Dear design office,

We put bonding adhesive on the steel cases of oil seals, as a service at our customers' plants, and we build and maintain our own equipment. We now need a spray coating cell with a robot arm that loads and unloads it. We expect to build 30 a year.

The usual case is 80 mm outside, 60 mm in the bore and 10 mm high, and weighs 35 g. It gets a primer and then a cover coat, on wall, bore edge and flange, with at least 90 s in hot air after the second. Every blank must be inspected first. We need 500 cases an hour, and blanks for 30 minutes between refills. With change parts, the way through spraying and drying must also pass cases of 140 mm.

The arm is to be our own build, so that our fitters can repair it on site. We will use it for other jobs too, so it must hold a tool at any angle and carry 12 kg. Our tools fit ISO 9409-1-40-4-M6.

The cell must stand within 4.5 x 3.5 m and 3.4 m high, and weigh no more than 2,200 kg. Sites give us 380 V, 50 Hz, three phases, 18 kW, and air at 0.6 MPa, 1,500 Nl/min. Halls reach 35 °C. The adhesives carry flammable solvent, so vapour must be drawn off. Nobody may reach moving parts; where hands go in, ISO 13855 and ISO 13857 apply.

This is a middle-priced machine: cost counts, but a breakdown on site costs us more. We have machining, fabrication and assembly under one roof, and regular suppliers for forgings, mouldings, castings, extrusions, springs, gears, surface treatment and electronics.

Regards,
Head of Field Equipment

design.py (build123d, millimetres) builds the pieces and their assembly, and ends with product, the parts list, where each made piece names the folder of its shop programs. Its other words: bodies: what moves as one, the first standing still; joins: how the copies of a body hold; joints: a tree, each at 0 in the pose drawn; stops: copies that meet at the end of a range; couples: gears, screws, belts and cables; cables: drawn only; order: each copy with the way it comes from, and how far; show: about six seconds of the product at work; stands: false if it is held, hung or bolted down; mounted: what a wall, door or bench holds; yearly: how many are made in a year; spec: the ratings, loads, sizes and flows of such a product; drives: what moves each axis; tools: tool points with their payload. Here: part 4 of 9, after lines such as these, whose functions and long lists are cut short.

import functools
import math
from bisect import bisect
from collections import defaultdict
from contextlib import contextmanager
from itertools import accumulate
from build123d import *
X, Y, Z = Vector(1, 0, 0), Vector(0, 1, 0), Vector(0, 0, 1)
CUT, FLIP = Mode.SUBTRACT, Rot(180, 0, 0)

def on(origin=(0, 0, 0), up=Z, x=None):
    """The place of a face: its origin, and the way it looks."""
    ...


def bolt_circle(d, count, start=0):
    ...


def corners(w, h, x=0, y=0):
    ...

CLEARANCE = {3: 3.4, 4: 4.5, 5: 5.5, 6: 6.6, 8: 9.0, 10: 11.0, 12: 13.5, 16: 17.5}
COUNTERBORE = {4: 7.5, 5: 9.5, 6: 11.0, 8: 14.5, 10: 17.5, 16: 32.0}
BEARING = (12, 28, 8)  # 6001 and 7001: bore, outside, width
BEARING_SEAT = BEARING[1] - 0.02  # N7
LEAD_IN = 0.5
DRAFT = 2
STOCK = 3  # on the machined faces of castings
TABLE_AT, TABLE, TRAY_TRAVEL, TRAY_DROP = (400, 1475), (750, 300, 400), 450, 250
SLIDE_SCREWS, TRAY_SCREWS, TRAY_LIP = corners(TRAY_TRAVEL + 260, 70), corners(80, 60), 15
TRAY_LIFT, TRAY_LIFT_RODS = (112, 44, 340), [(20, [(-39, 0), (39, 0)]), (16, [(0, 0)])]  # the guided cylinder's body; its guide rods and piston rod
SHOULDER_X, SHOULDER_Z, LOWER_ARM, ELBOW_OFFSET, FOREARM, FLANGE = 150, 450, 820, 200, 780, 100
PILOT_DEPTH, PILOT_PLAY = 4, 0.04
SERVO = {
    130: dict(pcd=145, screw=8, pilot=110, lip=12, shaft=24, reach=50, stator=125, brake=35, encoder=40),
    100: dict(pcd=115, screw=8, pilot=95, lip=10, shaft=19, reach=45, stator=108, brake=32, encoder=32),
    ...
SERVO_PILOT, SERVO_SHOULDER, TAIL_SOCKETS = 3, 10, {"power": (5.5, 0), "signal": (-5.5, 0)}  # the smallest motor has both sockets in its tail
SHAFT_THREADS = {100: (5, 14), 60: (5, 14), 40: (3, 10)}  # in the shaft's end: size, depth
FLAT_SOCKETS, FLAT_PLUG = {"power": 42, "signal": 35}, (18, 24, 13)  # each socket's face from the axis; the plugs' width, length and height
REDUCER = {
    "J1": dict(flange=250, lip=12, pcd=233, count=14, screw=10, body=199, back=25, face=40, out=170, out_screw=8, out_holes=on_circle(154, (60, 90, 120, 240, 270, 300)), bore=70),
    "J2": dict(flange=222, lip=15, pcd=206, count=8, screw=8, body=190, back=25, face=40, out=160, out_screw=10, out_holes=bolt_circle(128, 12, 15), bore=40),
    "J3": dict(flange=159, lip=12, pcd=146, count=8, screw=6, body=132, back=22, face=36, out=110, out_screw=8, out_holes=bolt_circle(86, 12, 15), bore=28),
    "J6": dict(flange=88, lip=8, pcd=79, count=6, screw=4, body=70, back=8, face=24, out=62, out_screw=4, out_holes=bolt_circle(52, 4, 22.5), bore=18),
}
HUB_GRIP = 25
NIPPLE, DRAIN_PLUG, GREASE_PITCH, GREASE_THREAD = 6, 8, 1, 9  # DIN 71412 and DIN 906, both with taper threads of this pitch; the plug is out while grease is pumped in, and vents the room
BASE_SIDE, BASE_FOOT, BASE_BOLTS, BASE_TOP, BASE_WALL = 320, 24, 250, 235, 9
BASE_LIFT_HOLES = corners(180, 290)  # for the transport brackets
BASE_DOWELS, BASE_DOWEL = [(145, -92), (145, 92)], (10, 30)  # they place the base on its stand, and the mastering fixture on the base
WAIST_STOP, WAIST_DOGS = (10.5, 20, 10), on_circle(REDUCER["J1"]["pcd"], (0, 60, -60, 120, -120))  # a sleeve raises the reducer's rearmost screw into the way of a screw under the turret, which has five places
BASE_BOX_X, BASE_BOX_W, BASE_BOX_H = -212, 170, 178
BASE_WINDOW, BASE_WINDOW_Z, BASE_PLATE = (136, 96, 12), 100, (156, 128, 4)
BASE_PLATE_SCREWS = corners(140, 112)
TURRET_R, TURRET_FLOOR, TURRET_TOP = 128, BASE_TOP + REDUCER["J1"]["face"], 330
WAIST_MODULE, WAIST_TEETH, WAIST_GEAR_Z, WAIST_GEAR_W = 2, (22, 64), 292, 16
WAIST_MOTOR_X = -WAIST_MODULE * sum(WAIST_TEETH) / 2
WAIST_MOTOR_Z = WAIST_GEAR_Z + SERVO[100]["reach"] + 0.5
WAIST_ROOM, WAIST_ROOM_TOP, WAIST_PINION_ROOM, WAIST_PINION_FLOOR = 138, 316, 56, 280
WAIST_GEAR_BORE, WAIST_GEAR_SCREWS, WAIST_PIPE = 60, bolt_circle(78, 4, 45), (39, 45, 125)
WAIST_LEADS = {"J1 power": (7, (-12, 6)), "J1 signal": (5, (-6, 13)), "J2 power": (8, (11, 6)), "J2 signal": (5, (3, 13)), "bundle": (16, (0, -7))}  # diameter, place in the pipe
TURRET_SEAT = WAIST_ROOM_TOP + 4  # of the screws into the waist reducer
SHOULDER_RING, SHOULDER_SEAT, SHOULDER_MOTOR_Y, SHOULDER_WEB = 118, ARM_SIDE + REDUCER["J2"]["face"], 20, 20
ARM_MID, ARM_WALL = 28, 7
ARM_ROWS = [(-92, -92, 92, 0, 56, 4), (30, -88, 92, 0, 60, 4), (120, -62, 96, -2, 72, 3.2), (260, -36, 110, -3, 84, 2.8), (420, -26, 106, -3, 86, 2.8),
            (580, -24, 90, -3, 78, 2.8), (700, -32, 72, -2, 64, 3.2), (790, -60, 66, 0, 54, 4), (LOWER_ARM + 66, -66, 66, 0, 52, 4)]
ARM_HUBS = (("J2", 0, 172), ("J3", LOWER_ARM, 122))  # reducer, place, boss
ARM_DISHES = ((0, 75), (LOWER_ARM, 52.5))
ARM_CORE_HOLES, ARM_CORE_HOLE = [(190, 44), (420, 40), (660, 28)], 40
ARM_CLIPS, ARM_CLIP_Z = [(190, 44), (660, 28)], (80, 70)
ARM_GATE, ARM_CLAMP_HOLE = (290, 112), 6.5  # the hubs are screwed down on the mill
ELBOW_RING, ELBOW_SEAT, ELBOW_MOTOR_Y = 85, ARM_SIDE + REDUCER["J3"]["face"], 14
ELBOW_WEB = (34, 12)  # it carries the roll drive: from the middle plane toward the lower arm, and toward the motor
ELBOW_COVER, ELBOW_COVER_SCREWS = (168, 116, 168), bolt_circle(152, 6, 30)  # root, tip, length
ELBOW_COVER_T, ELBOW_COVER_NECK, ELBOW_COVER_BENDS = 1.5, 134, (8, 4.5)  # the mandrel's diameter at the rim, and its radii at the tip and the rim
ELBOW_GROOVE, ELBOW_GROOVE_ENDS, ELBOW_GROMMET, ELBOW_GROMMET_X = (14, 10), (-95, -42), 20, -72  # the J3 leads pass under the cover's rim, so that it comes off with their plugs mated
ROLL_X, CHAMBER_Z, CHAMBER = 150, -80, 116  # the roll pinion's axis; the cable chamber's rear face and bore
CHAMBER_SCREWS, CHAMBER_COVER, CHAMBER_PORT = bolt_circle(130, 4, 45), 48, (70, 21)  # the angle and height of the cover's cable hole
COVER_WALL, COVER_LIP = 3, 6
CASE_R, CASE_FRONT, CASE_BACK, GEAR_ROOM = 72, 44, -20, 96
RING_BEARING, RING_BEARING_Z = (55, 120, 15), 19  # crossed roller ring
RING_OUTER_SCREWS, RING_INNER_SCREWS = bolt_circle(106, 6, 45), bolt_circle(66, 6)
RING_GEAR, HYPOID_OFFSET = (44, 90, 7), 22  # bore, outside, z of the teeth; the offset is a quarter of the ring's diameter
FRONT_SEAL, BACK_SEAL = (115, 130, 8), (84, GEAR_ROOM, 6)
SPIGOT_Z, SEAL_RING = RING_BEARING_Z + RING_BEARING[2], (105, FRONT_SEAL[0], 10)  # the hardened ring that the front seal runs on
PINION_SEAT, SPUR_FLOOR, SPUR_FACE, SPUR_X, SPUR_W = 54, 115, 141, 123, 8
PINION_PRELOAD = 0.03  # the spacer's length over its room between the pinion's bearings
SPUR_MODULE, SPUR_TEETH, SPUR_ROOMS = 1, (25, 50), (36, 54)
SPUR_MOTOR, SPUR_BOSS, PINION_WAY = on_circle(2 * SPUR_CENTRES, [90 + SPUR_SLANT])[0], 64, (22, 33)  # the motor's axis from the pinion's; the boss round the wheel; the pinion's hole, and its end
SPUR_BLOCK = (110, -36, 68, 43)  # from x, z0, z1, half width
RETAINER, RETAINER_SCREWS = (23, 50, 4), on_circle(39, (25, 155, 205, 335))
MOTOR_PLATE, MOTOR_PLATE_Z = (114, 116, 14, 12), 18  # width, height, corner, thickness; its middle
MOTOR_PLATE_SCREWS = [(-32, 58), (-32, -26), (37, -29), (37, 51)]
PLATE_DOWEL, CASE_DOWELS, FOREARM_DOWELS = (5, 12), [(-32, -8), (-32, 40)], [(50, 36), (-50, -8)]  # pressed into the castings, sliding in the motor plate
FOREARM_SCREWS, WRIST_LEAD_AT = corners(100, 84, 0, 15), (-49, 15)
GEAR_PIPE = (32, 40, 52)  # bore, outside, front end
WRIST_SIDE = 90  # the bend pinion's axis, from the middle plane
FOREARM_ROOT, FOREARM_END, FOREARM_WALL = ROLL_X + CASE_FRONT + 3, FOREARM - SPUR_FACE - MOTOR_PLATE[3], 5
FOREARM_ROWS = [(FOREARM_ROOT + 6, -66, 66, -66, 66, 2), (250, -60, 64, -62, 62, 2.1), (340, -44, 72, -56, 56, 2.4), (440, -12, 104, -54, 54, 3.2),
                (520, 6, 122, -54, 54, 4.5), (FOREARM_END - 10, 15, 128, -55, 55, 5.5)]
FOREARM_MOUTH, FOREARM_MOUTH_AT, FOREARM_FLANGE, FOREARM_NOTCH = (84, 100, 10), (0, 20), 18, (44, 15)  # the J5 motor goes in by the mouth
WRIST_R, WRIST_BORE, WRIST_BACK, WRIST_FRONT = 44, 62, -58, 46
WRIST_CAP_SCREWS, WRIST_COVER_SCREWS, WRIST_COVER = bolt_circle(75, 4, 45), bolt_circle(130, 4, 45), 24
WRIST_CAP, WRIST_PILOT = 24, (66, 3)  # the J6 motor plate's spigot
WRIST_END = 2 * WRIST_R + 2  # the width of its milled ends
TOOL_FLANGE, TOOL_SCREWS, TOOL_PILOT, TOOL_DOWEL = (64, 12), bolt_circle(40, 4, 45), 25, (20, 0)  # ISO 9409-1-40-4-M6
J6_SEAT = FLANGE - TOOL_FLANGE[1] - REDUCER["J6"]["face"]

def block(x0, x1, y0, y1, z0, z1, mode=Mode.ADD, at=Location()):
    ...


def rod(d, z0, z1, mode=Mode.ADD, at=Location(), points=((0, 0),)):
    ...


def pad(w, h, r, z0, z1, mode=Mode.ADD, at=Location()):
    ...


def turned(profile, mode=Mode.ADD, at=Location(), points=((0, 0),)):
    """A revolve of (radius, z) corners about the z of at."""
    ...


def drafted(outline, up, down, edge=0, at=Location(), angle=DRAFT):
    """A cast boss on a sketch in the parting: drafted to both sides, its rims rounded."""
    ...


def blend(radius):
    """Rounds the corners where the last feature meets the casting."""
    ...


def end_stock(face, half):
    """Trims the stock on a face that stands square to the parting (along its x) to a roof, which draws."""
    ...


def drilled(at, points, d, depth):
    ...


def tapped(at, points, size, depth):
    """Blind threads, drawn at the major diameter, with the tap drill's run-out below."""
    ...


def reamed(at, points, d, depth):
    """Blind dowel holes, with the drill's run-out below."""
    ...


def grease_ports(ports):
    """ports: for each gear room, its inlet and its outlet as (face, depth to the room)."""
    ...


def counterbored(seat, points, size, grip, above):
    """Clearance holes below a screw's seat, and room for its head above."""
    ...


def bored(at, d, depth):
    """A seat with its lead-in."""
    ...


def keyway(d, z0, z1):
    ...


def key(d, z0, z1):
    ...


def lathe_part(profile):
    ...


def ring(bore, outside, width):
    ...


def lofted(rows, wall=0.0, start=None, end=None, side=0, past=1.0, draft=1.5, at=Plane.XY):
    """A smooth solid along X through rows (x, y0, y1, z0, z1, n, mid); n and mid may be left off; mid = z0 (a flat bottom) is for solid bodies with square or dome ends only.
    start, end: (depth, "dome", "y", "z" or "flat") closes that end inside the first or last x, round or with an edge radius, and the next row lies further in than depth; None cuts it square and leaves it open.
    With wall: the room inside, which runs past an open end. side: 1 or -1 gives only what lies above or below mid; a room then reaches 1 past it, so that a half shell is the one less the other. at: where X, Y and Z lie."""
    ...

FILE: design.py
def make_tray_cylinder():
    end = TRAY_TRAVEL / 2 + 120
    with BuildPart() as cylinder:
        block(-end, end, -26, 26, 0, 44)
        block(-end, end, -32, 32, 30, 40)
        for side in (-1, 1):
            block(*sorted((side * (end - 48), side * (end + 20))), -44, 44, 0, 10)
            block(*sorted((side * (end - 60), side * end)), -28, 28, 0, 56)
        rod(32, 70 - end, end - 70, CUT, on((0, 0, 22), X))
        rod(CLEARANCE[6], 0, 10, CUT, points=SLIDE_SCREWS)
    return cylinder.part


TRAY_CYLINDER_NAME = f"rodless air cylinder 32 x {TRAY_TRAVEL} with guide and spring-applied brake, 480 N at 6 bar, adjustable air cushions of 6 J, two reed switches"
TRAY_LIFT_NAME = f"guided air cylinder 32 x {TRAY_DROP} on a foot flange, 480 N at 6 bar, with spring-applied rod lock, adjustable air cushions of 2 J and two reed switches"


def make_tray_lift():
    width, depth, height = TRAY_LIFT
    with BuildPart() as cylinder:
        pad(width, 84, 4, 0, 10)
        pad(width, depth, 4, 10, height)
        for d, points in TRAY_LIFT_RODS:
            rod(d + 0.1, 9, height, CUT, points=points)
        rod(CLEARANCE[6], 0, 10, CUT, points=TRAY_SCREWS)
    return cylinder.part


def make_tray_lift_head():
    width, depth, height = TRAY_LIFT
    with BuildPart() as head:
        pad(width, 84, 4, -10, 0)
        for d, points in TRAY_LIFT_RODS:
            rod(d, -height, -10, points=points)
        rod(6, -10, 0, CUT, points=TRAY_SCREWS)
    return head.part


def make_tray_carriage():
    with BuildPart() as carriage:
        block(-60, 60, -42, 42, 24, 66)
        block(-60, 60, -26.05, 26.05, 24, 44.05, CUT)
        block(-60, 60, -32.05, 32.05, 29.95, 40.05, CUT)
        drilled(Pos(0, 0, 66), TRAY_SCREWS, 6, 12)
    return carriage.part


# Bought drive units


def servo_holes(size):
    return bolt_circle(SERVO[size]["pcd"], 4, 45)


def servo_body(size, z0, z1):
    with BuildSketch(Plane.XY.offset(z0)) as outline:
        RegularPolygon(size / 2 - 1, 8, major_radius=False, rotation=22.5)
    extrude(outline.sketch, z1 - z0)


def socket(size, kind, out=0):
    """A motor's power or signal socket, or a point so far in front of it."""
    m = SERVO[size]
    if size == 40:
        return (*TAIL_SOCKETS[kind], -m["stator"] - m["brake"] - m["encoder"] - 4 - out)
    return (0.6 * size + out, 0, 0.2 * size - m["stator"]) if kind == "power" else (0.48 * size + out, 0, -m["stator"] - m["brake"] - m["encoder"] / 2)


def flat_socket(kind):
    return on((FLAT_SOCKETS[kind], 0, socket(80, kind)[2]), X)


def servo_stator(size, flat=False):
    m = SERVO[size]
    with BuildPart() as stator:
        pad(size, size, 0.14 * size, -m["lip"], 0)
        rod(m["pilot"] - PILOT_PLAY, 0, SERVO_PILOT)
        servo_body(size, -m["stator"], -m["lip"])
        if flat:
            pad(*FLAT_PLUG[:2], 2, -4, 0, at=flat_socket("power"))
        elif size > 40:
            rod(0.25 * size, size / 2 - 2, size / 2 + 0.1 * size, at=on((0, 0, 0.2 * size - m["stator"]), X))  # power socket
        rod(0.5 * size + 1, 8 - m["stator"], -m["lip"] - 4, CUT)
        rod(m["shaft"] + 4.1, -m["stator"], SERVO_PILOT, CUT)
        drilled(Location(), servo_holes(size), CLEARANCE[m["screw"]], m["lip"])
    return stator.part


def servo_rotor(size):
    m = SERVO[size]
    with BuildPart() as rotor:
        rod(m["shaft"] + 4, -m["stator"] - m["brake"] - 8, SERVO_SHOULDER)
        rod(m["shaft"], SERVO_SHOULDER, m["reach"])
        key(m["shaft"], SERVO_SHOULDER + 1, m["reach"] - 1)
        rod(0.5 * size, 8.1 - m["stator"], -m["lip"] - 4.1)  # magnets
        rod(0.65 * size, -m["stator"] - 7, -m["stator"] - 3)  # brake disc
        rod(0.45 * size, -m["stator"] - m["brake"] - 9, -m["stator"] - m["brake"] - 8)  # code disc
        if size in SHAFT_THREADS:
            drilled(Pos(0, 0, m["reach"]), [(0, 0)], *SHAFT_THREADS[size])
    return rotor.part


def servo_brake(size):
    m = SERVO[size]
    with BuildPart() as brake:
        servo_body(size, -m["stator"] - m["brake"], -m["stator"])
        rod(0.65 * size + 2, -m["stator"] - 7.3, -m["stator"], CUT)
        rod(m["shaft"] + 5, -m["stator"] - m["brake"], -m["stator"], CUT)
    return brake.part


def servo_encoder(size, flat=False):
    m = SERVO[size]
    top, r = -m["stator"] - m["brake"], 0.38 * size
    end = top - m["encoder"]
    with BuildPart() as encoder:
        turned([(r, top), (r - 1, end + 4), (r - 5, end), (0, end), (0, top - 12), (r - 3, top - 12), (r - 3, top)])
        if flat:
            pad(*FLAT_PLUG[:2], 2, -7, 0, at=flat_socket("signal"))
        elif size > 40:
            rod(0.2 * size, r - 2, r + 0.1 * size, at=on((0, 0, top - m["encoder"] / 2), X))  # signal socket
        else:
            rod(8, end - 4, end, points=TAIL_SOCKETS.values())
    return encoder.part


def make_servo_130_stator():
    return servo_stator(130)


def make_servo_130_rotor():
    return servo_rotor(130)


def make_servo_130_brake():
    return servo_brake(130)


def make_servo_130_encoder():
    return servo_encoder(130)


def make_servo_100_stator():
    return servo_stator(100)


def make_servo_100_rotor():
    return servo_rotor(100)


def make_servo_100_brake():
    return servo_brake(100)


def make_servo_100_encoder():
    return servo_encoder(100)


def make_servo_80_stator():
    return servo_stator(80, flat=True)


def make_servo_80_rotor():
    return servo_rotor(80)


def make_servo_80_brake():
    return servo_brake(80)


def make_servo_80_encoder():
    return servo_encoder(80, flat=True)


def make_servo_80_plug():
    """Power and signal plugs have one shell, and differ in their keys."""
    with BuildPart() as plug:
        pad(*FLAT_PLUG[:2], 2, 0, FLAT_PLUG[2])
    return plug.part


def make_conveyor_servo_stator():
    return servo_stator(80)


def make_conveyor_servo_rotor():
    return servo_rotor(80)


def make_conveyor_servo_brake():
    return servo_brake(80)


def make_conveyor_servo_encoder():
    return servo_encoder(80)


def make_servo_60_stator():
    return servo_stator(60)


def make_servo_60_rotor():
    return servo_rotor(60)


def make_servo_60_brake():
    return servo_brake(60)


def make_servo_60_encoder():
    return servo_encoder(60)


def make_servo_40_stator():
    return servo_stator(40)


def make_servo_40_rotor():
    return servo_rotor(40)


def make_servo_40_brake():
    return servo_brake(40)


def make_servo_40_encoder():
    return servo_encoder(40)


def case_holes(joint):
    r = REDUCER[joint]
    return bolt_circle(r["pcd"], r["count"], 0 if joint == "J1" else 180 / r["count"])


def reducer_case(joint):
    r = REDUCER[joint]
    front, race = r["face"] - 6, r["out"] / 2
    with BuildPart() as case:
        rod(r["body"] - PILOT_PLAY, -r["back"], front)
        rod(r["flange"], 0, r["lip"])
        turned([(0, -r["back"]), (race + 0.05, -r["back"]), (race + 0.05, -0.05), (race + 2.05, -0.05), (race + 2.05, r["lip"] + 0.05), (race + 0.05, r["lip"] + 0.05), (race + 0.05, front), (0, front)], CUT)
        drilled(Pos(0, 0, r["lip"]), case_holes(joint), CLEARANCE[r["screw"]], r["lip"])
    return case.part


def reducer_output(joint):
    r = REDUCER[joint]
    with BuildPart() as output:
        rod(r["out"] - PILOT_PLAY, 2 - r["back"], r["face"])
        rod(r["out"] + 4, 0, r["lip"])  # main bearing
        rod(r["bore"] + 0.1, 2 - r["back"], r["face"] if joint == "J1" else r["lip"] + 4, CUT)
        rod(r["bore"] + 8.1, -0.05, r["lip"] + 0.05, CUT)
        drilled(Pos(0, 0, r["face"]), r["out_holes"], r["out_screw"], 2.2 * r["out_screw"])
        if joint == "J6":
            rod(20, r["face"] - 4, r["face"], CUT)
            bored(on((0, 0, 2 - r["back"]), -Z), r["bore"] + 8.1, r["back"])  # the flexspline's mouth
    return output.part


def reducer_input(joint, size, motor_z):
    """The keyed input gear, which takes the shaft of the motor whose flange lies at motor_z."""
    r, m = REDUCER[joint], SERVO[size]
    with BuildPart() as gear:
        rod(r["bore"], motor_z + SERVO_SHOULDER, r["lip"])
        rod(r["bore"] + 8, 0, r["lip"])
        rod(m["shaft"], motor_z, motor_z + m["reach"] + 1, CUT)
        keyway(m["shaft"], motor_z, motor_z + m["reach"] + 1)
    return gear.part


def make_j1_reducer_case():
    return reducer_case("J1")


def make_j1_reducer_output():
    return reducer_output("J1")


def make_j1_reducer_input():
    r, seat = REDUCER["J1"], WAIST_GEAR_Z - BASE_TOP
    with BuildPart() as sleeve:
        rod(r["bore"], 2 - r["back"], seat)
        rod(r["bore"] + 8, 0, r["lip"])
        rod(92, seat - 12, seat)
        rod(WAIST_GEAR_BORE - PILOT_PLAY, seat, seat + 6)
        rod(WAIST_PIPE[1] + 4, -r["back"], seat + 6, CUT)
        drilled(Pos(0, 0, seat), WAIST_GEAR_SCREWS, 5, 12)
    return sleeve.part


def make_j2_reducer_case():
    return reducer_case("J2")


def make_j2_reducer_output():
    return reducer_output("J2")


def make_j2_reducer_input():
    return reducer_input("J2", 130, SHOULDER_SEAT - SHOULDER_MOTOR_Y)


def make_j3_reducer_case():
    return reducer_case("J3")


def make_j3_reducer_output():
    return reducer_output("J3")


def make_j3_reducer_input():
    return reducer_input("J3", 80, ELBOW_SEAT - ELBOW_MOTOR_Y)


def make_j6_reducer_case():
    return reducer_case("J6")


def make_j6_reducer_output():
    return reducer_output("J6")


def make_j6_wave_generator():
    """Slides on the motor's key; a screw in the shaft's end holds it against the shoulder."""
    with BuildPart() as generator:
        add(reducer_input("J6", 40, WRIST_FRONT - J6_SEAT))
        rod(CLEARANCE[SHAFT_THREADS[40][0]], 0, REDUCER["J6"]["lip"], CUT)
    return generator.part


def output_threads(joint):
    r = REDUCER[joint]
    return female(r["out_screw"], r["out_holes"], 2.2 * r["out_screw"], Pos(0, 0, r["face"]))


def make_ring_bearing_outer():
    bore, outside, width = RING_BEARING
    with BuildPart() as outer:
        turned([(42.05, 0), (outside / 2, 0), (outside / 2, width), (42.05, width), (42.05, 11), (45.55, width / 2), (42.05, 4)])
        counterbored(Pos(0, 0, 9), RING_OUTER_SCREWS, 5, 9, 6)
    return outer.part


def make_ring_bearing_inner():
    bore, outside, width = RING_BEARING
    with BuildPart() as inner:
        turned([(bore / 2, 0), (42, 0), (42, 4), (45.5, width / 2), (42, 11), (42, width), (bore / 2, width)])
        drilled(Pos(0, 0, width), RING_INNER_SCREWS, CLEARANCE[5], width)
    return inner.part


def make_hypoid_ring_gear():
    bore, outside, teeth = RING_GEAR
    pilot = (RING_BEARING[0] - PILOT_PLAY) / 2
    with BuildPart() as gear:
        turned([(bore / 2, teeth + 1), (36, teeth + 1), (37, teeth - 0.6), (outside / 2, teeth), (outside / 2, RING_BEARING_Z - 1), (40, RING_BEARING_Z - 1), (40, RING_BEARING_Z),
                (pilot, RING_BEARING_Z), (pilot, RING_BEARING_Z + 4), (bore / 2, RING_BEARING_Z + 4)])
        counterbored(Pos(0, 0, RING_BEARING_Z - 5), RING_INNER_SCREWS, 5, 0.1, -9)
        drilled(Pos(0, 0, RING_BEARING_Z), RING_INNER_SCREWS, CLEARANCE[5], 6)
    return gear.part


def make_hypoid_pinion():
    end, r = SPUR_X + SPUR_W - 0.5, BEARING[0] / 2
    with BuildPart() as pinion:
        turned([(0, 27), (5.4, 27), (6.5, 41), (6.5, 46), (8, 48), (8, PINION_SEAT), (r, PINION_SEAT), (r, end), (0, end)])
        block(r - 2.4, r, -2, 2, end - 12, end, CUT)  # keyseat
        drilled(Pos(0, 0, end), [(0, 0)], 5, 14)
    return pinion.part


def make_wheel_key():
    with BuildPart() as parallel_key:
        block(BEARING[0] / 2 - 2.4, BEARING[0] / 2 + 1.6, -2, 2, -12, 0)
    return parallel_key.part


def make_output_seal():
    return ring(*FRONT_SEAL)


def make_pipe_seal():
    return ring(*BACK_SEAL)


def make_end_washer():
    return ring(5.3, 15, 1.2)


def make_pinion_end_washer():
    return ring(5.3, 18, 3)


def make_waist_seal():
    return ring(WAIST_PIPE[1] - 1, WAIST_GEAR_BORE, 7)


def make_port_bush():
    return ring(13, ROLL_PIPE_PORT[1] + 0.1, 8.5)


def make_harness_clamp():
    with BuildPart() as insert:
        rod(WAIST_PIPE[0] + 0.6, -16, 0)
        for d, spot in WAIST_LEADS.values():
            rod(d + 0.1, -16, 0, CUT, points=[spot])
    return insert.part


def make_waist_end_washer():
    return ring(5.3, 25, 2)


def make_base_washer():
    return ring(17, 30, 3)


def make_grease_nipple():
    with BuildPart() as nipple:
        turned([(0, -5), (NIPPLE / 2, -5), (NIPPLE / 2, 4), (2.4, 4.5), (2.4, 6.5), (3.25, 8), (3.25, 9), (2, 11), (0, 11)])
        with BuildSketch(Plane.XY.offset(1)):
            RegularPolygon(3.5, 6, major_radius=False)
        extrude(amount=3)
    return nipple.part


def make_drain_plug():
    with BuildPart() as plug:
        rod(DRAIN_PLUG, -7, 1)
        with BuildSketch(Plane.XY.offset(1)):
            RegularPolygon(2, 6, major_radius=False)
        extrude(amount=-4, mode=CUT)
    return plug.part


def make_stop_sleeve():
    return ring(*WAIST_STOP)


# Gears and turned pieces of the arm


def gear_outline(module, count):
    """Involute teeth of 20 degrees, the first on +x."""
    pitch = module * count / 2
    base, tip, root = pitch * math.cos(math.radians(20)), pitch + module, pitch - 1.25 * module
    involute = lambda r: math.tan(math.acos(min(base / r, 1))) - math.acos(min(base / r, 1))
    half = lambda r: (math.pi / 2 - 0.05) / count + involute(pitch) - involute(r)
    spot = lambda r, a: Vector(r * math.cos(a), r * math.sin(a))
    radii, edges, step = [root + 0.3 * module + (tip - root - 0.3 * module) * k / 5 for k in range(6)], [], 2 * math.pi / count
    for a in (k * step for k in range(count)):
        edges += [Edge.make_spline([spot(r, a - half(r)) for r in radii]), Edge.make_three_point_arc(spot(tip, a - half(tip)), spot(tip, a), spot(tip, a + half(tip))),
                  Edge.make_spline([spot(r, a + half(r)) for r in radii[::-1]]),
                  Edge.make_three_point_arc(spot(radii[0], a + half(radii[0])), spot(root, a + step / 2), spot(radii[0], a + step - half(radii[0])))]
    return Face(Wire(edges))


def keyed_gear(module, count, width, bore, hub, length):
    with BuildPart() as gear:
        extrude(gear_outline(module, count), width, dir=Z)
        rod(hub, width, length)
        bored(Pos(0, 0, length), bore + 0.02, length)
        keyway(bore, 0, length)
    return gear.part


WAIST_PINION = (WAIST_MODULE, WAIST_TEETH[0], WAIST_GEAR_W, SERVO[100]["shaft"], 32, SERVO[100]["reach"] + 0.5 - SERVO_SHOULDER)
MOTOR_PINION = (SPUR_MODULE, SPUR_TEETH[0], SPUR_W, SERVO[60]["shaft"], 22, SERVO[60]["reach"] + 0.5 - SERVO_SHOULDER)
SPUR_WHEEL = (SPUR_MODULE, SPUR_TEETH[1], SPUR_W, BEARING[0], 19, SPUR_X + SPUR_W - SPUR_FLOOR - 2)


def make_waist_pinion():
    return keyed_gear(*WAIST_PINION)


def make_motor_pinion():
    return keyed_gear(*MOTOR_PINION)


def make_spur_wheel():
    return keyed_gear(*SPUR_WHEEL)


def make_waist_gear():
    with BuildPart() as gear:
        extrude(gear_outline(WAIST_MODULE, WAIST_TEETH[1]), WAIST_GEAR_W, dir=Z)
        bored(Pos(0, 0, WAIST_GEAR_W), WAIST_GEAR_BORE, WAIST_GEAR_W)
        drilled(Pos(0, 0, WAIST_GEAR_W), WAIST_GEAR_SCREWS, CLEARANCE[5], WAIST_GEAR_W)
    return gear.part


def sleeve_profile(bore, outside, length):
    return [(bore / 2, 0), (outside / 2 - LEAD_IN, 0), (outside / 2, LEAD_IN), (outside / 2, length - LEAD_IN), (outside / 2 - LEAD_IN, length), (bore / 2, length)]


def gear_pipe_profile(tail):
    """Pressed into the driven link; its collar runs in the seal that shuts the gear room."""
    bore, outside, front = GEAR_PIPE[0] / 2, GEAR_PIPE[1] / 2 + 0.045, GEAR_PIPE[2]
    collar, z0, z1 = BACK_SEAL[0] / 2, CASE_BACK, CASE_BACK + 8
    rear = [(bore, tail), (outside, tail), (outside, z0)] if tail < z0 else [(bore, z0)]
    return [*rear, (collar, z0), (collar, z1 - LEAD_IN), (collar - LEAD_IN, z1), (outside + 1.5, z1), (outside + 1.5, SPIGOT_Z - PILOT_DEPTH), (outside, SPIGOT_Z - PILOT_DEPTH), (outside, front - LEAD_IN), (outside - LEAD_IN, front), (bore, front)]


WAIST_PIPE_PROFILE = [(WAIST_PIPE[0] / 2, -WAIST_PIPE[2]), (WAIST_PIPE[1] / 2 - 1.5, -WAIST_PIPE[2]), (WAIST_PIPE[1] / 2 - 0.5, 3 - WAIST_PIPE[2]), (WAIST_PIPE[1] / 2 - 0.5, -17), (WAIST_PIPE[1] / 2 + 0.045, -16), (WAIST_PIPE[1] / 2 + 0.045, 0),
                      (24.8, 0), (24.8, 4), (WAIST_PIPE[0] / 2 + 2, 4), (WAIST_PIPE[0] / 2, 2)]
PINION_SPACER = (BEARING[0] + 0.2, 16, SPUR_FLOOR - PINION_SEAT - 2 * BEARING[2] + PINION_PRELOAD)  # bore, outside, length
ROLL_PIPE_TAIL, ROLL_PIPE_PORT = CHAMBER_Z + 12, (-46, 18)
J6_PLATE_PROFILE = [(SERVO[40]["pilot"] / 2, 0), (29.5, 0), (29.5, -WRIST_PILOT[1]), ((WRIST_PILOT[0] - PILOT_PLAY) / 2, -WRIST_PILOT[1]), ((WRIST_PILOT[0] - PILOT_PLAY) / 2, 0),
                    (WRIST_R, 0), (WRIST_R, J6_SEAT - WRIST_FRONT), (REDUCER["J6"]["body"] / 2 + LEAD_IN, J6_SEAT - WRIST_FRONT),
                    (REDUCER["J6"]["body"] / 2, J6_SEAT - WRIST_FRONT - LEAD_IN), (REDUCER["J6"]["body"] / 2, 9), (SERVO[40]["pilot"] / 2, 9)]
TOOL_FLANGE_PROFILE = [(5, -3), (9.48, -3), (9.98, -2.5), (9.98, 0), (TOOL_FLANGE[0] / 2, 0), (TOOL_FLANGE[0] / 2, TOOL_FLANGE[1] - LEAD_IN), (TOOL_FLANGE[0] / 2 - LEAD_IN, TOOL_FLANGE[1]),
                       (TOOL_PILOT / 2 + LEAD_IN, TOOL_FLANGE[1]), (TOOL_PILOT / 2, TOOL_FLANGE[1] - LEAD_IN), (TOOL_PILOT / 2, TOOL_FLANGE[1] - 6), (5, TOOL_FLANGE[1] - 6)]


def make_waist_pipe():
    return lathe_part(WAIST_PIPE_PROFILE)


def pinion_spacer_profile(stock=0.0):
    bore, outside, length = PINION_SPACER[0] / 2, PINION_SPACER[1] / 2, PINION_SPACER[2]
    face = outside - LEAD_IN - stock
    return [(bore, -stock), (face, -stock), (outside, LEAD_IN), (outside, length - LEAD_IN), (face, length + stock), (bore, length + stock)]


def make_pinion_spacer():
    """Ground to each measured seat and bearing pair, which it preloads face to face."""
    return lathe_part(pinion_spacer_profile())


def seal_ring_profile(stock=0.0):
    bore, outside, width = SEAL_RING[0] / 2 - stock, SEAL_RING[1] / 2 + stock, SEAL_RING[2]
    return [(bore, 0), (outside - 1 - stock, 0), (outside, 2 + 2 * stock), (outside, width), (bore, width)]


def make_seal_ring():
    return lathe_part(seal_ring_profile())


def make_wheel_spacer():
    return ring(BEARING[0] + 0.1, 17, 2)


def make_bend_pipe():
    return lathe_part(gear_pipe_profile(CASE_BACK))


def make_roll_pipe():
    with BuildPart() as pipe:
        turned(gear_pipe_profile(ROLL_PIPE_TAIL))
        drilled(on((GEAR_PIPE[1] / 2 + 1, 0, ROLL_PIPE_PORT[0]), X), [(0, 0)], ROLL_PIPE_PORT[1], 12)
    return pipe.part


def make_j6_motor_plate():
    with BuildPart() as plate:
        turned(J6_PLATE_PROFILE)
        drilled(Pos(0, 0, J6_SEAT - WRIST_FRONT), case_holes("J6"), CLEARANCE[4], J6_SEAT - WRIST_FRONT)
        drilled(Pos(0, 0, 9), servo_holes(40), 3, 9)
    return plate.part


def make_tool_flange():
    with BuildPart() as flange:
        turned(TOOL_FLANGE_PROFILE)
        drilled(Pos(0, 0, TOOL_FLANGE[1]), TOOL_SCREWS, 6, TOOL_FLANGE[1])
        drilled(Pos(0, 0, TOOL_FLANGE[1]), [TOOL_DOWEL], 5.98, TOOL_FLANGE[1])
        counterbored(Pos(0, 0, 7), REDUCER["J6"]["out_holes"], 4, 7, 5)
    return flange.part


def make_bearing_retainer():
    with BuildPart() as retainer:
        rod(RETAINER[1], 0, RETAINER[2])
        rod(RETAINER[0], 0, RETAINER[2], CUT)
        rod(CLEARANCE[4], 0, RETAINER[2], CUT, points=RETAINER_SCREWS)
    return retainer.part


def make_motor_plate():
    width, height, corner, thick = MOTOR_PLATE
    top, motor = Pos(0, 0, thick), Pos(HYPOID_OFFSET, 0, thick) * Pos(*SPUR_MOTOR)
    with BuildPart() as plate:
        pad(width, height, corner, 0, thick, at=Pos(0, MOTOR_PLATE_Z))
        bored(motor, SERVO[60]["pilot"], thick)
        drilled(motor, servo_holes(60), 4, thick)
        counterbored(Pos(0, 0, thick - 6), MOTOR_PLATE_SCREWS, 5, thick, 6)
        drilled(top, FOREARM_SCREWS, CLEARANCE[6], thick)
        drilled(top, CASE_DOWELS + FOREARM_DOWELS, PLATE_DOWEL[0] + 0.02, thick)
        drilled(top, [WRIST_LEAD_AT], 11.5, thick)
    return plate.part


# Cast links. Each is the casting, with its stock, and then what the mill takes off. Those of aluminium are heat treated to T6 before they are milled.

BASE_REAR = on((BASE_BOX_X, 0, BASE_WINDOW_Z), -X, -Y)


@functools.cache
def base_pattern():
    with BuildSketch() as foot:
        RectangleRounded(BASE_SIDE, BASE_SIDE, 30)
    with BuildSketch() as box, Locations((BASE_BOX_X - 5.4, 0)):
        RectangleRounded(130, BASE_BOX_W + 10, 16, align=(Align.MIN, Align.CENTER))
    with BuildPart() as pattern:
        drafted(foot.sketch, BASE_FOOT + STOCK + 2, 0, 4, Pos(0, 0, -STOCK))
        drafted(box.sketch, BASE_BOX_H + STOCK, 0, 8, Pos(0, 0, -STOCK), 1.1)
        blend(6)
        with BuildSketch(Plane.XZ):
            with BuildLine():
                FilletPolyline((157, 15), (151, 42), (146, 186), (132, 208), (130, BASE_TOP + STOCK), radius=14)
                Polyline((130, BASE_TOP + STOCK), (0, BASE_TOP + STOCK), (0, 15), (157, 15))
            make_face()
        revolve(axis=Axis.Z)
        blend(6)
    return pattern.part


@functools.cache
def base_core():
    with BuildPart() as core:
        block(BASE_BOX_X + 12, -90, 13 - BASE_BOX_W / 2, BASE_BOX_W / 2 - 13, 14, BASE_BOX_H - 12)
        fillet(core.edges(), 5)
        turned([(0, -30), (127, -30), (128, -STOCK), (128, 18), (151 - BASE_WALL, 36), (146 - BASE_WALL, 180), (118, 203), (96.5, 208), (96.5, BASE_TOP + STOCK), (94.5, BASE_TOP + 30), (0, BASE_TOP + 30)])
    return core.part

def make_base():
    top = Pos(0, 0, BASE_TOP)
    with BuildPart() as base:
        add(base_pattern())
        add(base_core(), mode=CUT)
        block(-250, 250, -250, 250, -10, 0, CUT)
        rod(300, BASE_TOP, BASE_TOP + 10, CUT)
        block(BASE_BOX_X - 20, BASE_BOX_X, -120, 120, -10, BASE_TOP, CUT)
        bored(top, REDUCER["J1"]["body"], 28)
        tapped(top, case_holes("J1"), 10, 15)
        counterbored(Pos(0, 0, BASE_FOOT), corners(BASE_BOLTS, BASE_BOLTS), 16, BASE_FOOT, 10)
        drilled(Pos(0, 0, BASE_FOOT + 5), BASE_LIFT_HOLES, CLEARANCE[8], BASE_FOOT + 5)
        drilled(Pos(0, 0, BASE_FOOT + 5), BASE_DOWELS, BASE_DOWEL[0] + 0.02, BASE_FOOT + 5)
        pad(*BASE_WINDOW, -14, 0, CUT, BASE_REAR)
        tapped(BASE_REAR, BASE_PLATE_SCREWS, 5, 7.5)
    return base.part


SHOULDER_FACE = on((SHOULDER_X, SHOULDER_SEAT, SHOULDER_Z), -Y)
SHOULDER_BACK = on((SHOULDER_X, SHOULDER_MOTOR_Y, SHOULDER_Z), Y)
TURRET_UNDER = on((0, 0, TURRET_FLOOR - PILOT_DEPTH), -Z)
WAIST_MOTOR_FACE = Pos(WAIST_MOTOR_X, 0, WAIST_MOTOR_Z)
PARTING_Y = on(up=-Y)  # sketches in x and z
TURRET_PORTS = [((Rot(0, 0, -105) * on((TURRET_R - 0.5, 0, 284), X), TURRET_R - WAIST_ROOM / 2), (Rot(0, 0, 80) * Pos(48, 0, TURRET_TOP - 2), 14)),  # J1: in low through the rim, out at the top
                tuple((SHOULDER_BACK * Pos(0, side * 82), SHOULDER_MOTOR_Y - SHOULDER_SEAT - REDUCER["J2"]["back"] - 1) for side in (1, -1))]  # J2: under and over the motor, to the reducer's back


@functools.cache
def turret_pattern():
    under, ring = TURRET_FLOOR - PILOT_DEPTH, Pos(SHOULDER_X, SHOULDER_Z)
    with BuildSketch() as web:
        Polygon((30, 310), (118, 280), (215, 362), (150, 376), (76, 432), (42, 452), align=None)
        fillet(web.vertices(), 8)
    with BuildSketch() as motor_pad:
        Polygon((-143, 290), (-120, 278), (-29, 290), (-29, WAIST_MOTOR_Z + 4), (-143, WAIST_MOTOR_Z + 4), align=None)
        fillet(motor_pad.vertices(), 7)
    with BuildPart() as pattern:
        turned([(0, under - 6), (TURRET_R - 4, under - 6), (TURRET_R, under + 2), (TURRET_R - 2, 308), (TURRET_R - 6, 317), (TURRET_R - 16, 322), (0, TURRET_TOP + 2)])
        end_stock(TURRET_UNDER, TURRET_R + 1)
        drafted(web.sketch, SHOULDER_WEB + 8, SHOULDER_WEB - 4, 5, PARTING_Y)
        drafted(motor_pad.sketch, 56, 56, 4, PARTING_Y)
        blend(5)
        front, back = STOCK - SHOULDER_SEAT, -SHOULDER_MOTOR_Y - STOCK
        turned([(50, back), (SHOULDER_RING - 16, back), (SHOULDER_RING - 4, back + 9), (SHOULDER_RING, 0), (SHOULDER_RING - 2, front), (92, front), (91, 21), (50, 21), (49, 0)], at=PARTING_Y * ring)
    return pattern.part


def make_turret():
    j1, j2 = REDUCER["J1"], REDUCER["J2"]
    with BuildPart() as turret:
        add(turret_pattern())
        rod(300, 0, 10, CUT, TURRET_UNDER)
        bored(TURRET_UNDER, j1["out"], PILOT_DEPTH)
        rod(WAIST_ROOM, TURRET_FLOOR, WAIST_ROOM_TOP, CUT)
        tapped(TURRET_UNDER, WAIST_DOGS, 12, 17)
        rod(50, TURRET_TOP - 2, TURRET_TOP + 5, CUT)
        drilled(Pos(0, 0, TURRET_TOP - 2), [(0, 0)], WAIST_PIPE[1], 20)
        counterbored(Pos(0, 0, TURRET_SEAT), j1["out_holes"], 8, 50, 30)
        block(-150, -28, -60, 60, WAIST_MOTOR_Z, WAIST_MOTOR_Z + 10, CUT)
        bored(WAIST_MOTOR_FACE, SERVO[100]["pilot"], PILOT_DEPTH)
        drilled(WAIST_MOTOR_FACE, [(0, 0)], WAIST_PINION_ROOM, WAIST_MOTOR_Z - WAIST_PINION_FLOOR)
        tapped(WAIST_MOTOR_FACE, servo_holes(100), 8, 14)
        rod(2 * SHOULDER_RING + 4, 0, 10, CUT, SHOULDER_FACE)
        bored(SHOULDER_FACE, j2["body"], j2["back"] + 2)
        tapped(SHOULDER_FACE, case_holes("J2"), 8, 18)
        rod(2 * SHOULDER_RING - 14, 0, 10, CUT, SHOULDER_BACK)
        bored(SHOULDER_BACK, SERVO[130]["pilot"], 40)
        tapped(SHOULDER_BACK, servo_holes(130), 8, 16)
        grease_ports(TURRET_PORTS)
    return turret.part


@functools.cache
def lower_arm_pattern():
    with BuildSketch() as gate, Locations((ARM_GATE[0], ARM_GATE[1] - 3)):
        RectangleRounded(40, 10, 3)
    with BuildPart() as pattern:
        add(lofted([(*row, ARM_MID) for row in ARM_ROWS], start=(92, "z"), end=(66, "z"), draft=DRAFT))
        for joint, x, boss in ARM_HUBS:
            turned([(0, -PILOT_DEPTH - STOCK), (boss / 2 - 1, -PILOT_DEPTH - STOCK), (boss / 2, ARM_MID - 4), (0, ARM_MID - 4)], at=Pos(x, 0))
            turned([(0, -10), (27, -10), (25, 4), (23, 6), (0, 6)], CUT, Pos(x, 0))
        for x, r in ARM_DISHES:
            turned([(0, ARM_MID + 0.5), (r - 2, ARM_MID + 0.5), (r, ARM_MID + 2.5), (r + 2, 80), (0, 80)], CUT, Pos(x, 0))
        drafted(gate.sketch, 15, 8, 0, Pos(0, 0, ARM_MID))
        for (x, y), z in zip(ARM_CLIPS, ARM_CLIP_Z):
            turned([(0, z - 22), (13, z - 22), (10, z + 2), (0, z + 2)], at=Pos(x, y))
    return pattern.part


@functools.cache
def lower_arm_core():
    with BuildPart() as core:
        add(lofted([(*row, ARM_MID) for row in [(87, -64, 96, -2, 69, 3.2), (190, -47, 104, -3, 79, 3), *ARM_ROWS[3:-3], (650, -27, 79, -2, 70, 3), (724, -30, 72, -2, 64, 3.2)]], ARM_WALL, start=(24, "dome"), end=(24, "dome")))
        turned([(0, -30), (ARM_CORE_HOLE / 2 - 1.5, -30), (ARM_CORE_HOLE / 2, ARM_MID - 5), (0, ARM_MID - 5)], points=ARM_CORE_HOLES)
        for (x, y), z in zip(ARM_CLIPS, ARM_CLIP_Z):
            rod(22, z - 14, z, CUT, Pos(x, y))
    return core.part


def make_lower_arm():
    with BuildPart() as arm:
        add(lower_arm_pattern())
        add(lower_arm_core(), mode=CUT)
        block(ARM_GATE[0] - 30, ARM_GATE[0] + 30, ARM_GATE[1], ARM_GATE[1] + 10, 0, 60, CUT)  # the gate, milled off
        for joint, x, boss in ARM_HUBS:
            r, under = REDUCER[joint], on((x, 0, -PILOT_DEPTH), -Z)
            rod(boss + 4, 0, 10, CUT, under)
            bored(under, r["out"], PILOT_DEPTH)
            counterbored(Pos(x, 0, HUB_GRIP), r["out_holes"], r["out_screw"], 40, 60)
            rod(ARM_CLAMP_HOLE, 0, ARM_MID + 1, CUT, Pos(x, 0))
        for spot, z in zip(ARM_CLIPS, ARM_CLIP_Z):
            rod(24, z, z + 5, CUT, points=[spot])
            drilled(Pos(0, 0, z), [spot], 6, 19)
    return arm.part


CASE_MOUTH = Pos(0, 0, CASE_FRONT)
CASE_SPUR_FACE = on((SPUR_FACE, 0, 0), X, Y)
PINION_AXIS = CASE_SPUR_FACE * Pos(HYPOID_OFFSET, 0)
HYPOID_MOTOR = PINION_AXIS * Pos(*SPUR_MOTOR, MOTOR_PLATE[3]) * FLIP * Rot(0, 0, 90)
HYPOID_PORTS = ((Pos(SPUR_X + 5, HYPOID_OFFSET + SPUR_MOTOR[0], SPUR_BLOCK[2]), 16), (on((-CASE_R, 0, -3), -X), CASE_R - GEAR_ROOM / 2 + 1))  # in at the spur pair, on through the pinion's bearings, out beyond the ring gear


def gear_case_body(back):
    """The cast barrel, pinion neck and spur block of a hypoid drive, parted in y."""
    x0, z0, z1, half = SPUR_BLOCK
    with BuildSketch() as spur_block, Locations(((x0 + SPUR_FACE + 4) / 2, (z0 + z1) / 2)):
        RectangleRounded(SPUR_FACE + 4 - x0, z1 - z0, 5.5)
    turned([(0, back - 5), (CASE_R - 3, back - 5), (CASE_R, back + 0.5), (CASE_R, CASE_FRONT - 2), (CASE_R - 3, CASE_FRONT + 5), (0, CASE_FRONT + 5)])
    end_stock(CASE_MOUTH, CASE_R + 1)
    end_stock(on((0, 0, back), -Z), CASE_R + 1)
    drafted(spur_block.sketch, half, half, 3, PARTING_Y)
    with BuildPart(mode=Mode.PRIVATE) as boss:
        drafted(spur_block.sketch, 0, HYPOID_OFFSET + SPUR_BOSS, 0, PARTING_Y)
        with BuildSketch(Plane(PINION_AXIS * Pos(0, 9, 4))) as outline:
            SlotOverall(SPUR_BOSS + 18, SPUR_BOSS, rotation=90)
        extrude(outline.sketch, x0 - SPUR_FACE - 5, mode=Mode.INTERSECT)
    add(boss.part)
    add(lofted([(30, -19, 41, -57, 52, (3, 4), 0), (70, -19, 38, -52, 42, (3, 4), 0), (x0 + 6, -19, 36, -46, 37, (3, 4), 0)], draft=DRAFT, at=Plane((0, 0, 0), X, -Y)))
    blend(4)


def gear_case_seats():
    """What the mill takes off a hypoid drive's case."""
    x0, z0, z1, half = SPUR_BLOCK
    rod(2 * CASE_R + 4, 0, 10, CUT, CASE_MOUTH)
    bored(CASE_MOUTH, FRONT_SEAL[1], CASE_FRONT - SPIGOT_Z - 1)
    rod(RING_BEARING[1], RING_BEARING_Z, CASE_FRONT, CUT)
    rod(GEAR_ROOM, CASE_BACK - 6, CASE_FRONT, CUT)
    tapped(Pos(0, 0, RING_BEARING_Z), RING_OUTER_SCREWS, 5, 9)
    block(-half - 5, HYPOID_OFFSET + SPUR_BOSS / 2 + 5, z0 - 2, z1 + 2, 0, 10, CUT, CASE_SPUR_FACE)
    drilled(PINION_AXIS, [(0, 0)], SPUR_ROOMS[1], SPUR_FACE - SPUR_FLOOR)
    drilled(PINION_AXIS, [SPUR_MOTOR], SPUR_ROOMS[0], SPUR_FACE - SPUR_FLOOR)
    bored(PINION_AXIS * Pos(0, 0, SPUR_FLOOR - SPUR_FACE), BEARING_SEAT, SPUR_FLOOR - PINION_SEAT)
    drilled(PINION_AXIS, [(0, 0)], PINION_WAY[0], SPUR_FACE - PINION_WAY[1])
    tapped(PINION_AXIS * Pos(0, 0, SPUR_FLOOR - SPUR_FACE), RETAINER_SCREWS, 4, 10)
    tapped(CASE_SPUR_FACE, MOTOR_PLATE_SCREWS, 5, 12)
    reamed(CASE_SPUR_FACE, CASE_DOWELS, PLATE_DOWEL[0] - 0.02, PLATE_DOWEL[1] / 2 + 1)


# The elbow housing is drawn in its roll drive's axes; J3 lies along y at ELBOW_AXIS.
ELBOW_AXIS = (ELBOW_OFFSET, -ROLL_X)
ELBOW_FACE = on((ELBOW_AXIS[0], ELBOW_SEAT, ELBOW_AXIS[1]), -Y)
ELBOW_BACK = on((ELBOW_AXIS[0], ELBOW_MOTOR_Y, ELBOW_AXIS[1]), Y)
ELBOW_GATE_X = ELBOW_OFFSET + ELBOW_RING - 2.5
CHAMBER_FACE = on((0, 0, CHAMBER_Z), -Z)
ELBOW_PORTS = [HYPOID_PORTS, ((on((ELBOW_GATE_X, -14, -ROLL_X), X), 49), (on((ELBOW_OFFSET, -14, 0.5 - ROLL_X - ELBOW_RING), -Z), 51))]  # J4; J3, through the ring's rim to the input gear


@functools.cache
def elbow_pattern():
    with BuildSketch() as web:
        Polygon((50, -70), (88, -74), (124, -160), (146, -104), (176, -76), (130, -34), (112, -4), (50, -4), align=None)
        fillet(web.vertices(), 7)
    with BuildSketch() as side_pads:
        RectangleRounded(46, 70, 8)
    with BuildPart() as pattern:
        gear_case_body(CHAMBER_Z)
        drafted(side_pads.sketch, CASE_R + 1, CASE_R + 1, 1.5, PARTING_Y)  # pads for the user's equipment
        blend(4)
        drafted(web.sketch, *ELBOW_WEB, 4, PARTING_Y)
        blend(3)
        front, back = STOCK - ELBOW_SEAT, -ELBOW_MOTOR_Y - STOCK
        turned([(0, back), (ELBOW_RING - 1, back), (ELBOW_RING, 0), (ELBOW_RING - 2, front), (63, front), (62, 30), (0, 30)], at=PARTING_Y * Pos(*ELBOW_AXIS))
        blend(6)
    return pattern.part


def gear_case_core(back):
    chamber = [(CHAMBER / 2, back - 30), (CHAMBER / 2, CASE_BACK - 10), (45, CASE_BACK - 2)] if back < CASE_BACK else [(45, back - 30)]
    return lathe_part([(0, back - 32), *chamber, (45, RING_BEARING_Z + STOCK), (57, RING_BEARING_Z + STOCK), (57, CASE_FRONT + 30), (0, CASE_FRONT + 32)])


def make_elbow_housing():
    j3 = REDUCER["J3"]
    with BuildPart() as elbow:
        add(elbow_pattern())
        add(gear_case_core(CHAMBER_Z), mode=CUT)
        gear_case_seats()
        block(ELBOW_GATE_X, ELBOW_GATE_X + 10, -60, 30, -ROLL_X - 30, -ROLL_X + 30, CUT)  # the gate, milled off
        rod(2 * CASE_R + 4, 0, 10, CUT, CHAMBER_FACE)
        tapped(CHAMBER_FACE, CHAMBER_SCREWS, 5, 10)
        rod(2 * ELBOW_RING + 2, 0, 10, CUT, ELBOW_FACE)
        bored(ELBOW_FACE, j3["body"], j3["back"] + 2)
        tapped(ELBOW_FACE, case_holes("J3"), 6, 15)
        rod(2 * ELBOW_RING + 2, 0, 10, CUT, ELBOW_BACK)
        bored(ELBOW_BACK, SERVO[80]["pilot"], 42)
        tapped(ELBOW_BACK, servo_holes(80) + ELBOW_COVER_SCREWS, 5, 12)
        with BuildSketch(Plane(ELBOW_BACK * Pos(sum(ELBOW_GROOVE_ENDS) / 2, 0))) as groove:
            SlotOverall(ELBOW_GROOVE_ENDS[1] - ELBOW_GROOVE_ENDS[0], ELBOW_GROOVE[0])
        extrude(groove.sketch, ELBOW_GROOVE[1], both=True, mode=CUT)
        drilled(ELBOW_BACK, [(ELBOW_GROMMET_X, 0)], ELBOW_GROMMET, ELBOW_GROOVE[1])
        grease_ports(ELBOW_PORTS)
    return elbow.part


WRIST_CASE_BACK = on((0, 0, CASE_BACK), -Z)


@functools.cache
def wrist_case_pattern():
    with BuildPart() as pattern:
        gear_case_body(CASE_BACK)
    return pattern.part


def make_wrist_case():
    with BuildPart() as case:
        add(wrist_case_pattern())
        add(gear_case_core(CASE_BACK), mode=CUT)
        gear_case_seats()
        rod(2 * CASE_R + 4, 0, 10, CUT, WRIST_CASE_BACK)
        tapped(WRIST_CASE_BACK, WRIST_COVER_SCREWS, 5, 10)
        grease_ports([HYPOID_PORTS])
    return case.part


SPIGOT_STOCK = [(0, SPIGOT_Z - PILOT_DEPTH - 4), (30, SPIGOT_Z - PILOT_DEPTH - 2), (31, SPIGOT_Z - 4.5), (FRONT_SEAL[0] / 2 + 2.5, SPIGOT_Z - 1)]


def spigot(at):
    """The end of a driven link, turned to fit the ring bearing and the seal ring."""
    pilot, seal, z0 = (RING_BEARING[0] - PILOT_PLAY) / 2, (SEAL_RING[0] - PILOT_PLAY) / 2, SPIGOT_Z - PILOT_DEPTH
    turned([(0, z0), (pilot, z0), (pilot, SPIGOT_Z), (40, SPIGOT_Z), (40, SPIGOT_Z + 1), (seal, SPIGOT_Z + 1), (seal, CASE_FRONT + 3), (75, CASE_FRONT + 3), (75, z0 - 10), (0, z0 - 10)], CUT, at)
    bored(at * on((0, 0, z0), -Z), GEAR_PIPE[1], 30)
    tapped(at * on((0, 0, SPIGOT_Z), -Z), RING_INNER_SCREWS, 5, 12)


ROLL_DRIVE = on((ROLL_X, 0, 0), X, -Z)  # in the forearm's axes
BEND_DRIVE = on((FOREARM, WRIST_SIDE, 0), -Y, -X)
FOREARM_FACE = BEND_DRIVE * CASE_SPUR_FACE * Pos(0, 0, MOTOR_PLATE[3]) * Rot(0, 180, 0)
FOREARM_TAPS, FOREARM_PINS = ([(-x, y) for x, y in spots] for spots in (FOREARM_SCREWS, FOREARM_DOWELS))


@functools.cache
def forearm_pattern():
    width, height, corner, thick = MOTOR_PLATE
    y = WRIST_SIDE - MOTOR_PLATE_Z
    with BuildSketch() as flange, Locations((FOREARM_END + (4 - FOREARM_FLANGE) / 2, y)):
        RectangleRounded(FOREARM_FLANGE + 4, height + 2, 7.5)
    with BuildPart() as pattern:
        add(lofted([(*row, 0) for row in FOREARM_ROWS], draft=DRAFT))
        drafted(flange.sketch, width / 2, width / 2, 5)
        blend(6)
        turned([*SPIGOT_STOCK, (61, CASE_FRONT), (68, CASE_FRONT + 1), (68, CASE_FRONT + 14), (60, CASE_FRONT + 20), (0, CASE_FRONT + 20)], at=ROLL_DRIVE)
        blend(6)
    return pattern.part


@functools.cache
def forearm_core():
    with BuildPart() as core:
        add(lofted([(*row, 0) for row in [(FOREARM_ROOT + 4, *FOREARM_ROWS[0][1:]), *FOREARM_ROWS[1:-1], (FOREARM_END - FOREARM_FLANGE + 4, *FOREARM_ROWS[-1][1:])]], FOREARM_WALL, start=(16, "flat"), end=(8, "flat")))
        turned([(0, -12), (17, -10), (17, 70), (0, 70)], at=ROLL_DRIVE)
        pad(FOREARM_MOUTH[0] - 8, FOREARM_MOUTH[1] - 10, 36, -40, 40, at=FOREARM_FACE * Pos(*FOREARM_MOUTH_AT))
    return core.part


def make_forearm():
    with BuildPart() as forearm:
        add(forearm_pattern())
        add(forearm_core(), mode=CUT)
        spigot(ROLL_DRIVE)
        block(-70, 70, -50, 90, 0, 10, CUT, FOREARM_FACE)
        pad(*FOREARM_MOUTH, -24, 0, CUT, FOREARM_FACE * Pos(*FOREARM_MOUTH_AT))
        drilled(FOREARM_FACE, [FOREARM_NOTCH], 14, 24)
        tapped(FOREARM_FACE, FOREARM_TAPS, 6, 12)
        reamed(FOREARM_FACE, FOREARM_PINS, PLATE_DOWEL[0] - 0.02, PLATE_DOWEL[1] / 2 + 1)
    return forearm.part


WRIST_DRIVE = on((0, WRIST_SIDE, 0), -Y, -X)  # in the wrist's axes
WRIST_NOSE, WRIST_TAIL = on((WRIST_FRONT, 0, 0), X), on((WRIST_BACK, 0, 0), -X)


@functools.cache
def wrist_pattern():
    with BuildPart() as pattern:
        rod(2 * WRIST_R, WRIST_BACK - 4, WRIST_FRONT + 4, at=on(up=X))
        end_stock(WRIST_NOSE, WRIST_R + 1)
        end_stock(WRIST_TAIL, WRIST_R + 1)
        turned([*SPIGOT_STOCK, (FRONT_SEAL[0] / 2 + 2.5, CASE_FRONT + 5), (48, CASE_FRONT + 13), (41, WRIST_SIDE - 12), (0, WRIST_SIDE - 12)], at=WRIST_DRIVE)
        end_stock(on((SEAL_RING[0] / 2 + 1, 0, 0), X), FRONT_SEAL[0] / 2 + 4)
    return pattern.part


def wrist_core():
    return lathe_part([(0, WRIST_BACK - 31), (WRIST_BORE / 2, WRIST_BACK - 30), (WRIST_BORE / 2, WRIST_FRONT + 30), (0, WRIST_FRONT + 31)]).moved(on(up=X))


def make_wrist():
    with BuildPart() as wrist:
        add(wrist_pattern())
        add(wrist_core(), mode=CUT)
        spigot(WRIST_DRIVE)
        drilled(WRIST_DRIVE * on((0, 0, SPIGOT_Z), -Z), [(0, 0)], GEAR_PIPE[0], 42)
        for end in (WRIST_NOSE, WRIST_TAIL):
            pad(WRIST_END, WRIST_END, 2, 0, 20, CUT, end)  # straight across the spigot's flange
        bored(WRIST_NOSE, WRIST_PILOT[0], WRIST_PILOT[1] + 1)
        tapped(WRIST_NOSE, case_holes("J6"), 4, 11)
        tapped(WRIST_TAIL, WRIST_CAP_SCREWS, 4, 9)
    return wrist.part


# Covers


def cup(rim, tip, length, screws, size, port):
    """A cover that tapers from its screwed rim to a flat end with a broken edge; port: a cable's hole (angle, height, diameter)."""
    neck, edge, (angle, height, d) = math.hypot(*screws[0]) - COUNTERBORE[size] / 2 - 0.5, min(10, length / 6), port
    with BuildPart() as cover:
        turned([(neck - COVER_WALL, 0), (rim / 2, 0), (rim / 2, COVER_LIP), (neck, COVER_LIP), (tip / 2, length - edge), (tip / 2 - 0.8 * edge, length), (0, length), (0, length - COVER_WALL),
                (tip / 2 - 0.8 * edge - 1.4, length - COVER_WALL), (tip / 2 - COVER_WALL, length - edge - 1), (neck - COVER_WALL, COVER_LIP)])
        drilled(Pos(0, 0, COVER_LIP), screws, CLEARANCE[size], COVER_LIP)
        rod(d, 20, rim, CUT, Rot(0, 0, angle) * on((0, 0, height), X))
    return cover.part


def elbow_cover_inside():
    """From the middle of the flat end to the rim's edge, as radius and height."""
    rim, tip, length = ELBOW_COVER
    profile = [(0, length - ELBOW_COVER_T), (tip / 2 - ELBOW_COVER_T, length - ELBOW_COVER_T), (ELBOW_COVER_NECK / 2, 0), (rim / 2, 0)]
    with BuildLine() as inside:
        FilletPolyline(*profile, radius=ELBOW_COVER_BENDS)
    return inside.wire()


def make_elbow_motor_cover():
    """A spun cup with a screwed rim."""
    inside = elbow_cover_inside()
    with BuildPart() as cover:
        with BuildSketch(Plane.XZ):
            with BuildLine():
                add(inside)
                offset(amount=ELBOW_COVER_T, side=Side.LEFT)
            make_face()
        revolve(axis=Axis.Z)
        drilled(Pos(0, 0, ELBOW_COVER_T), ELBOW_COVER_SCREWS, CLEARANCE[5], ELBOW_COVER_T)
    return cover.part
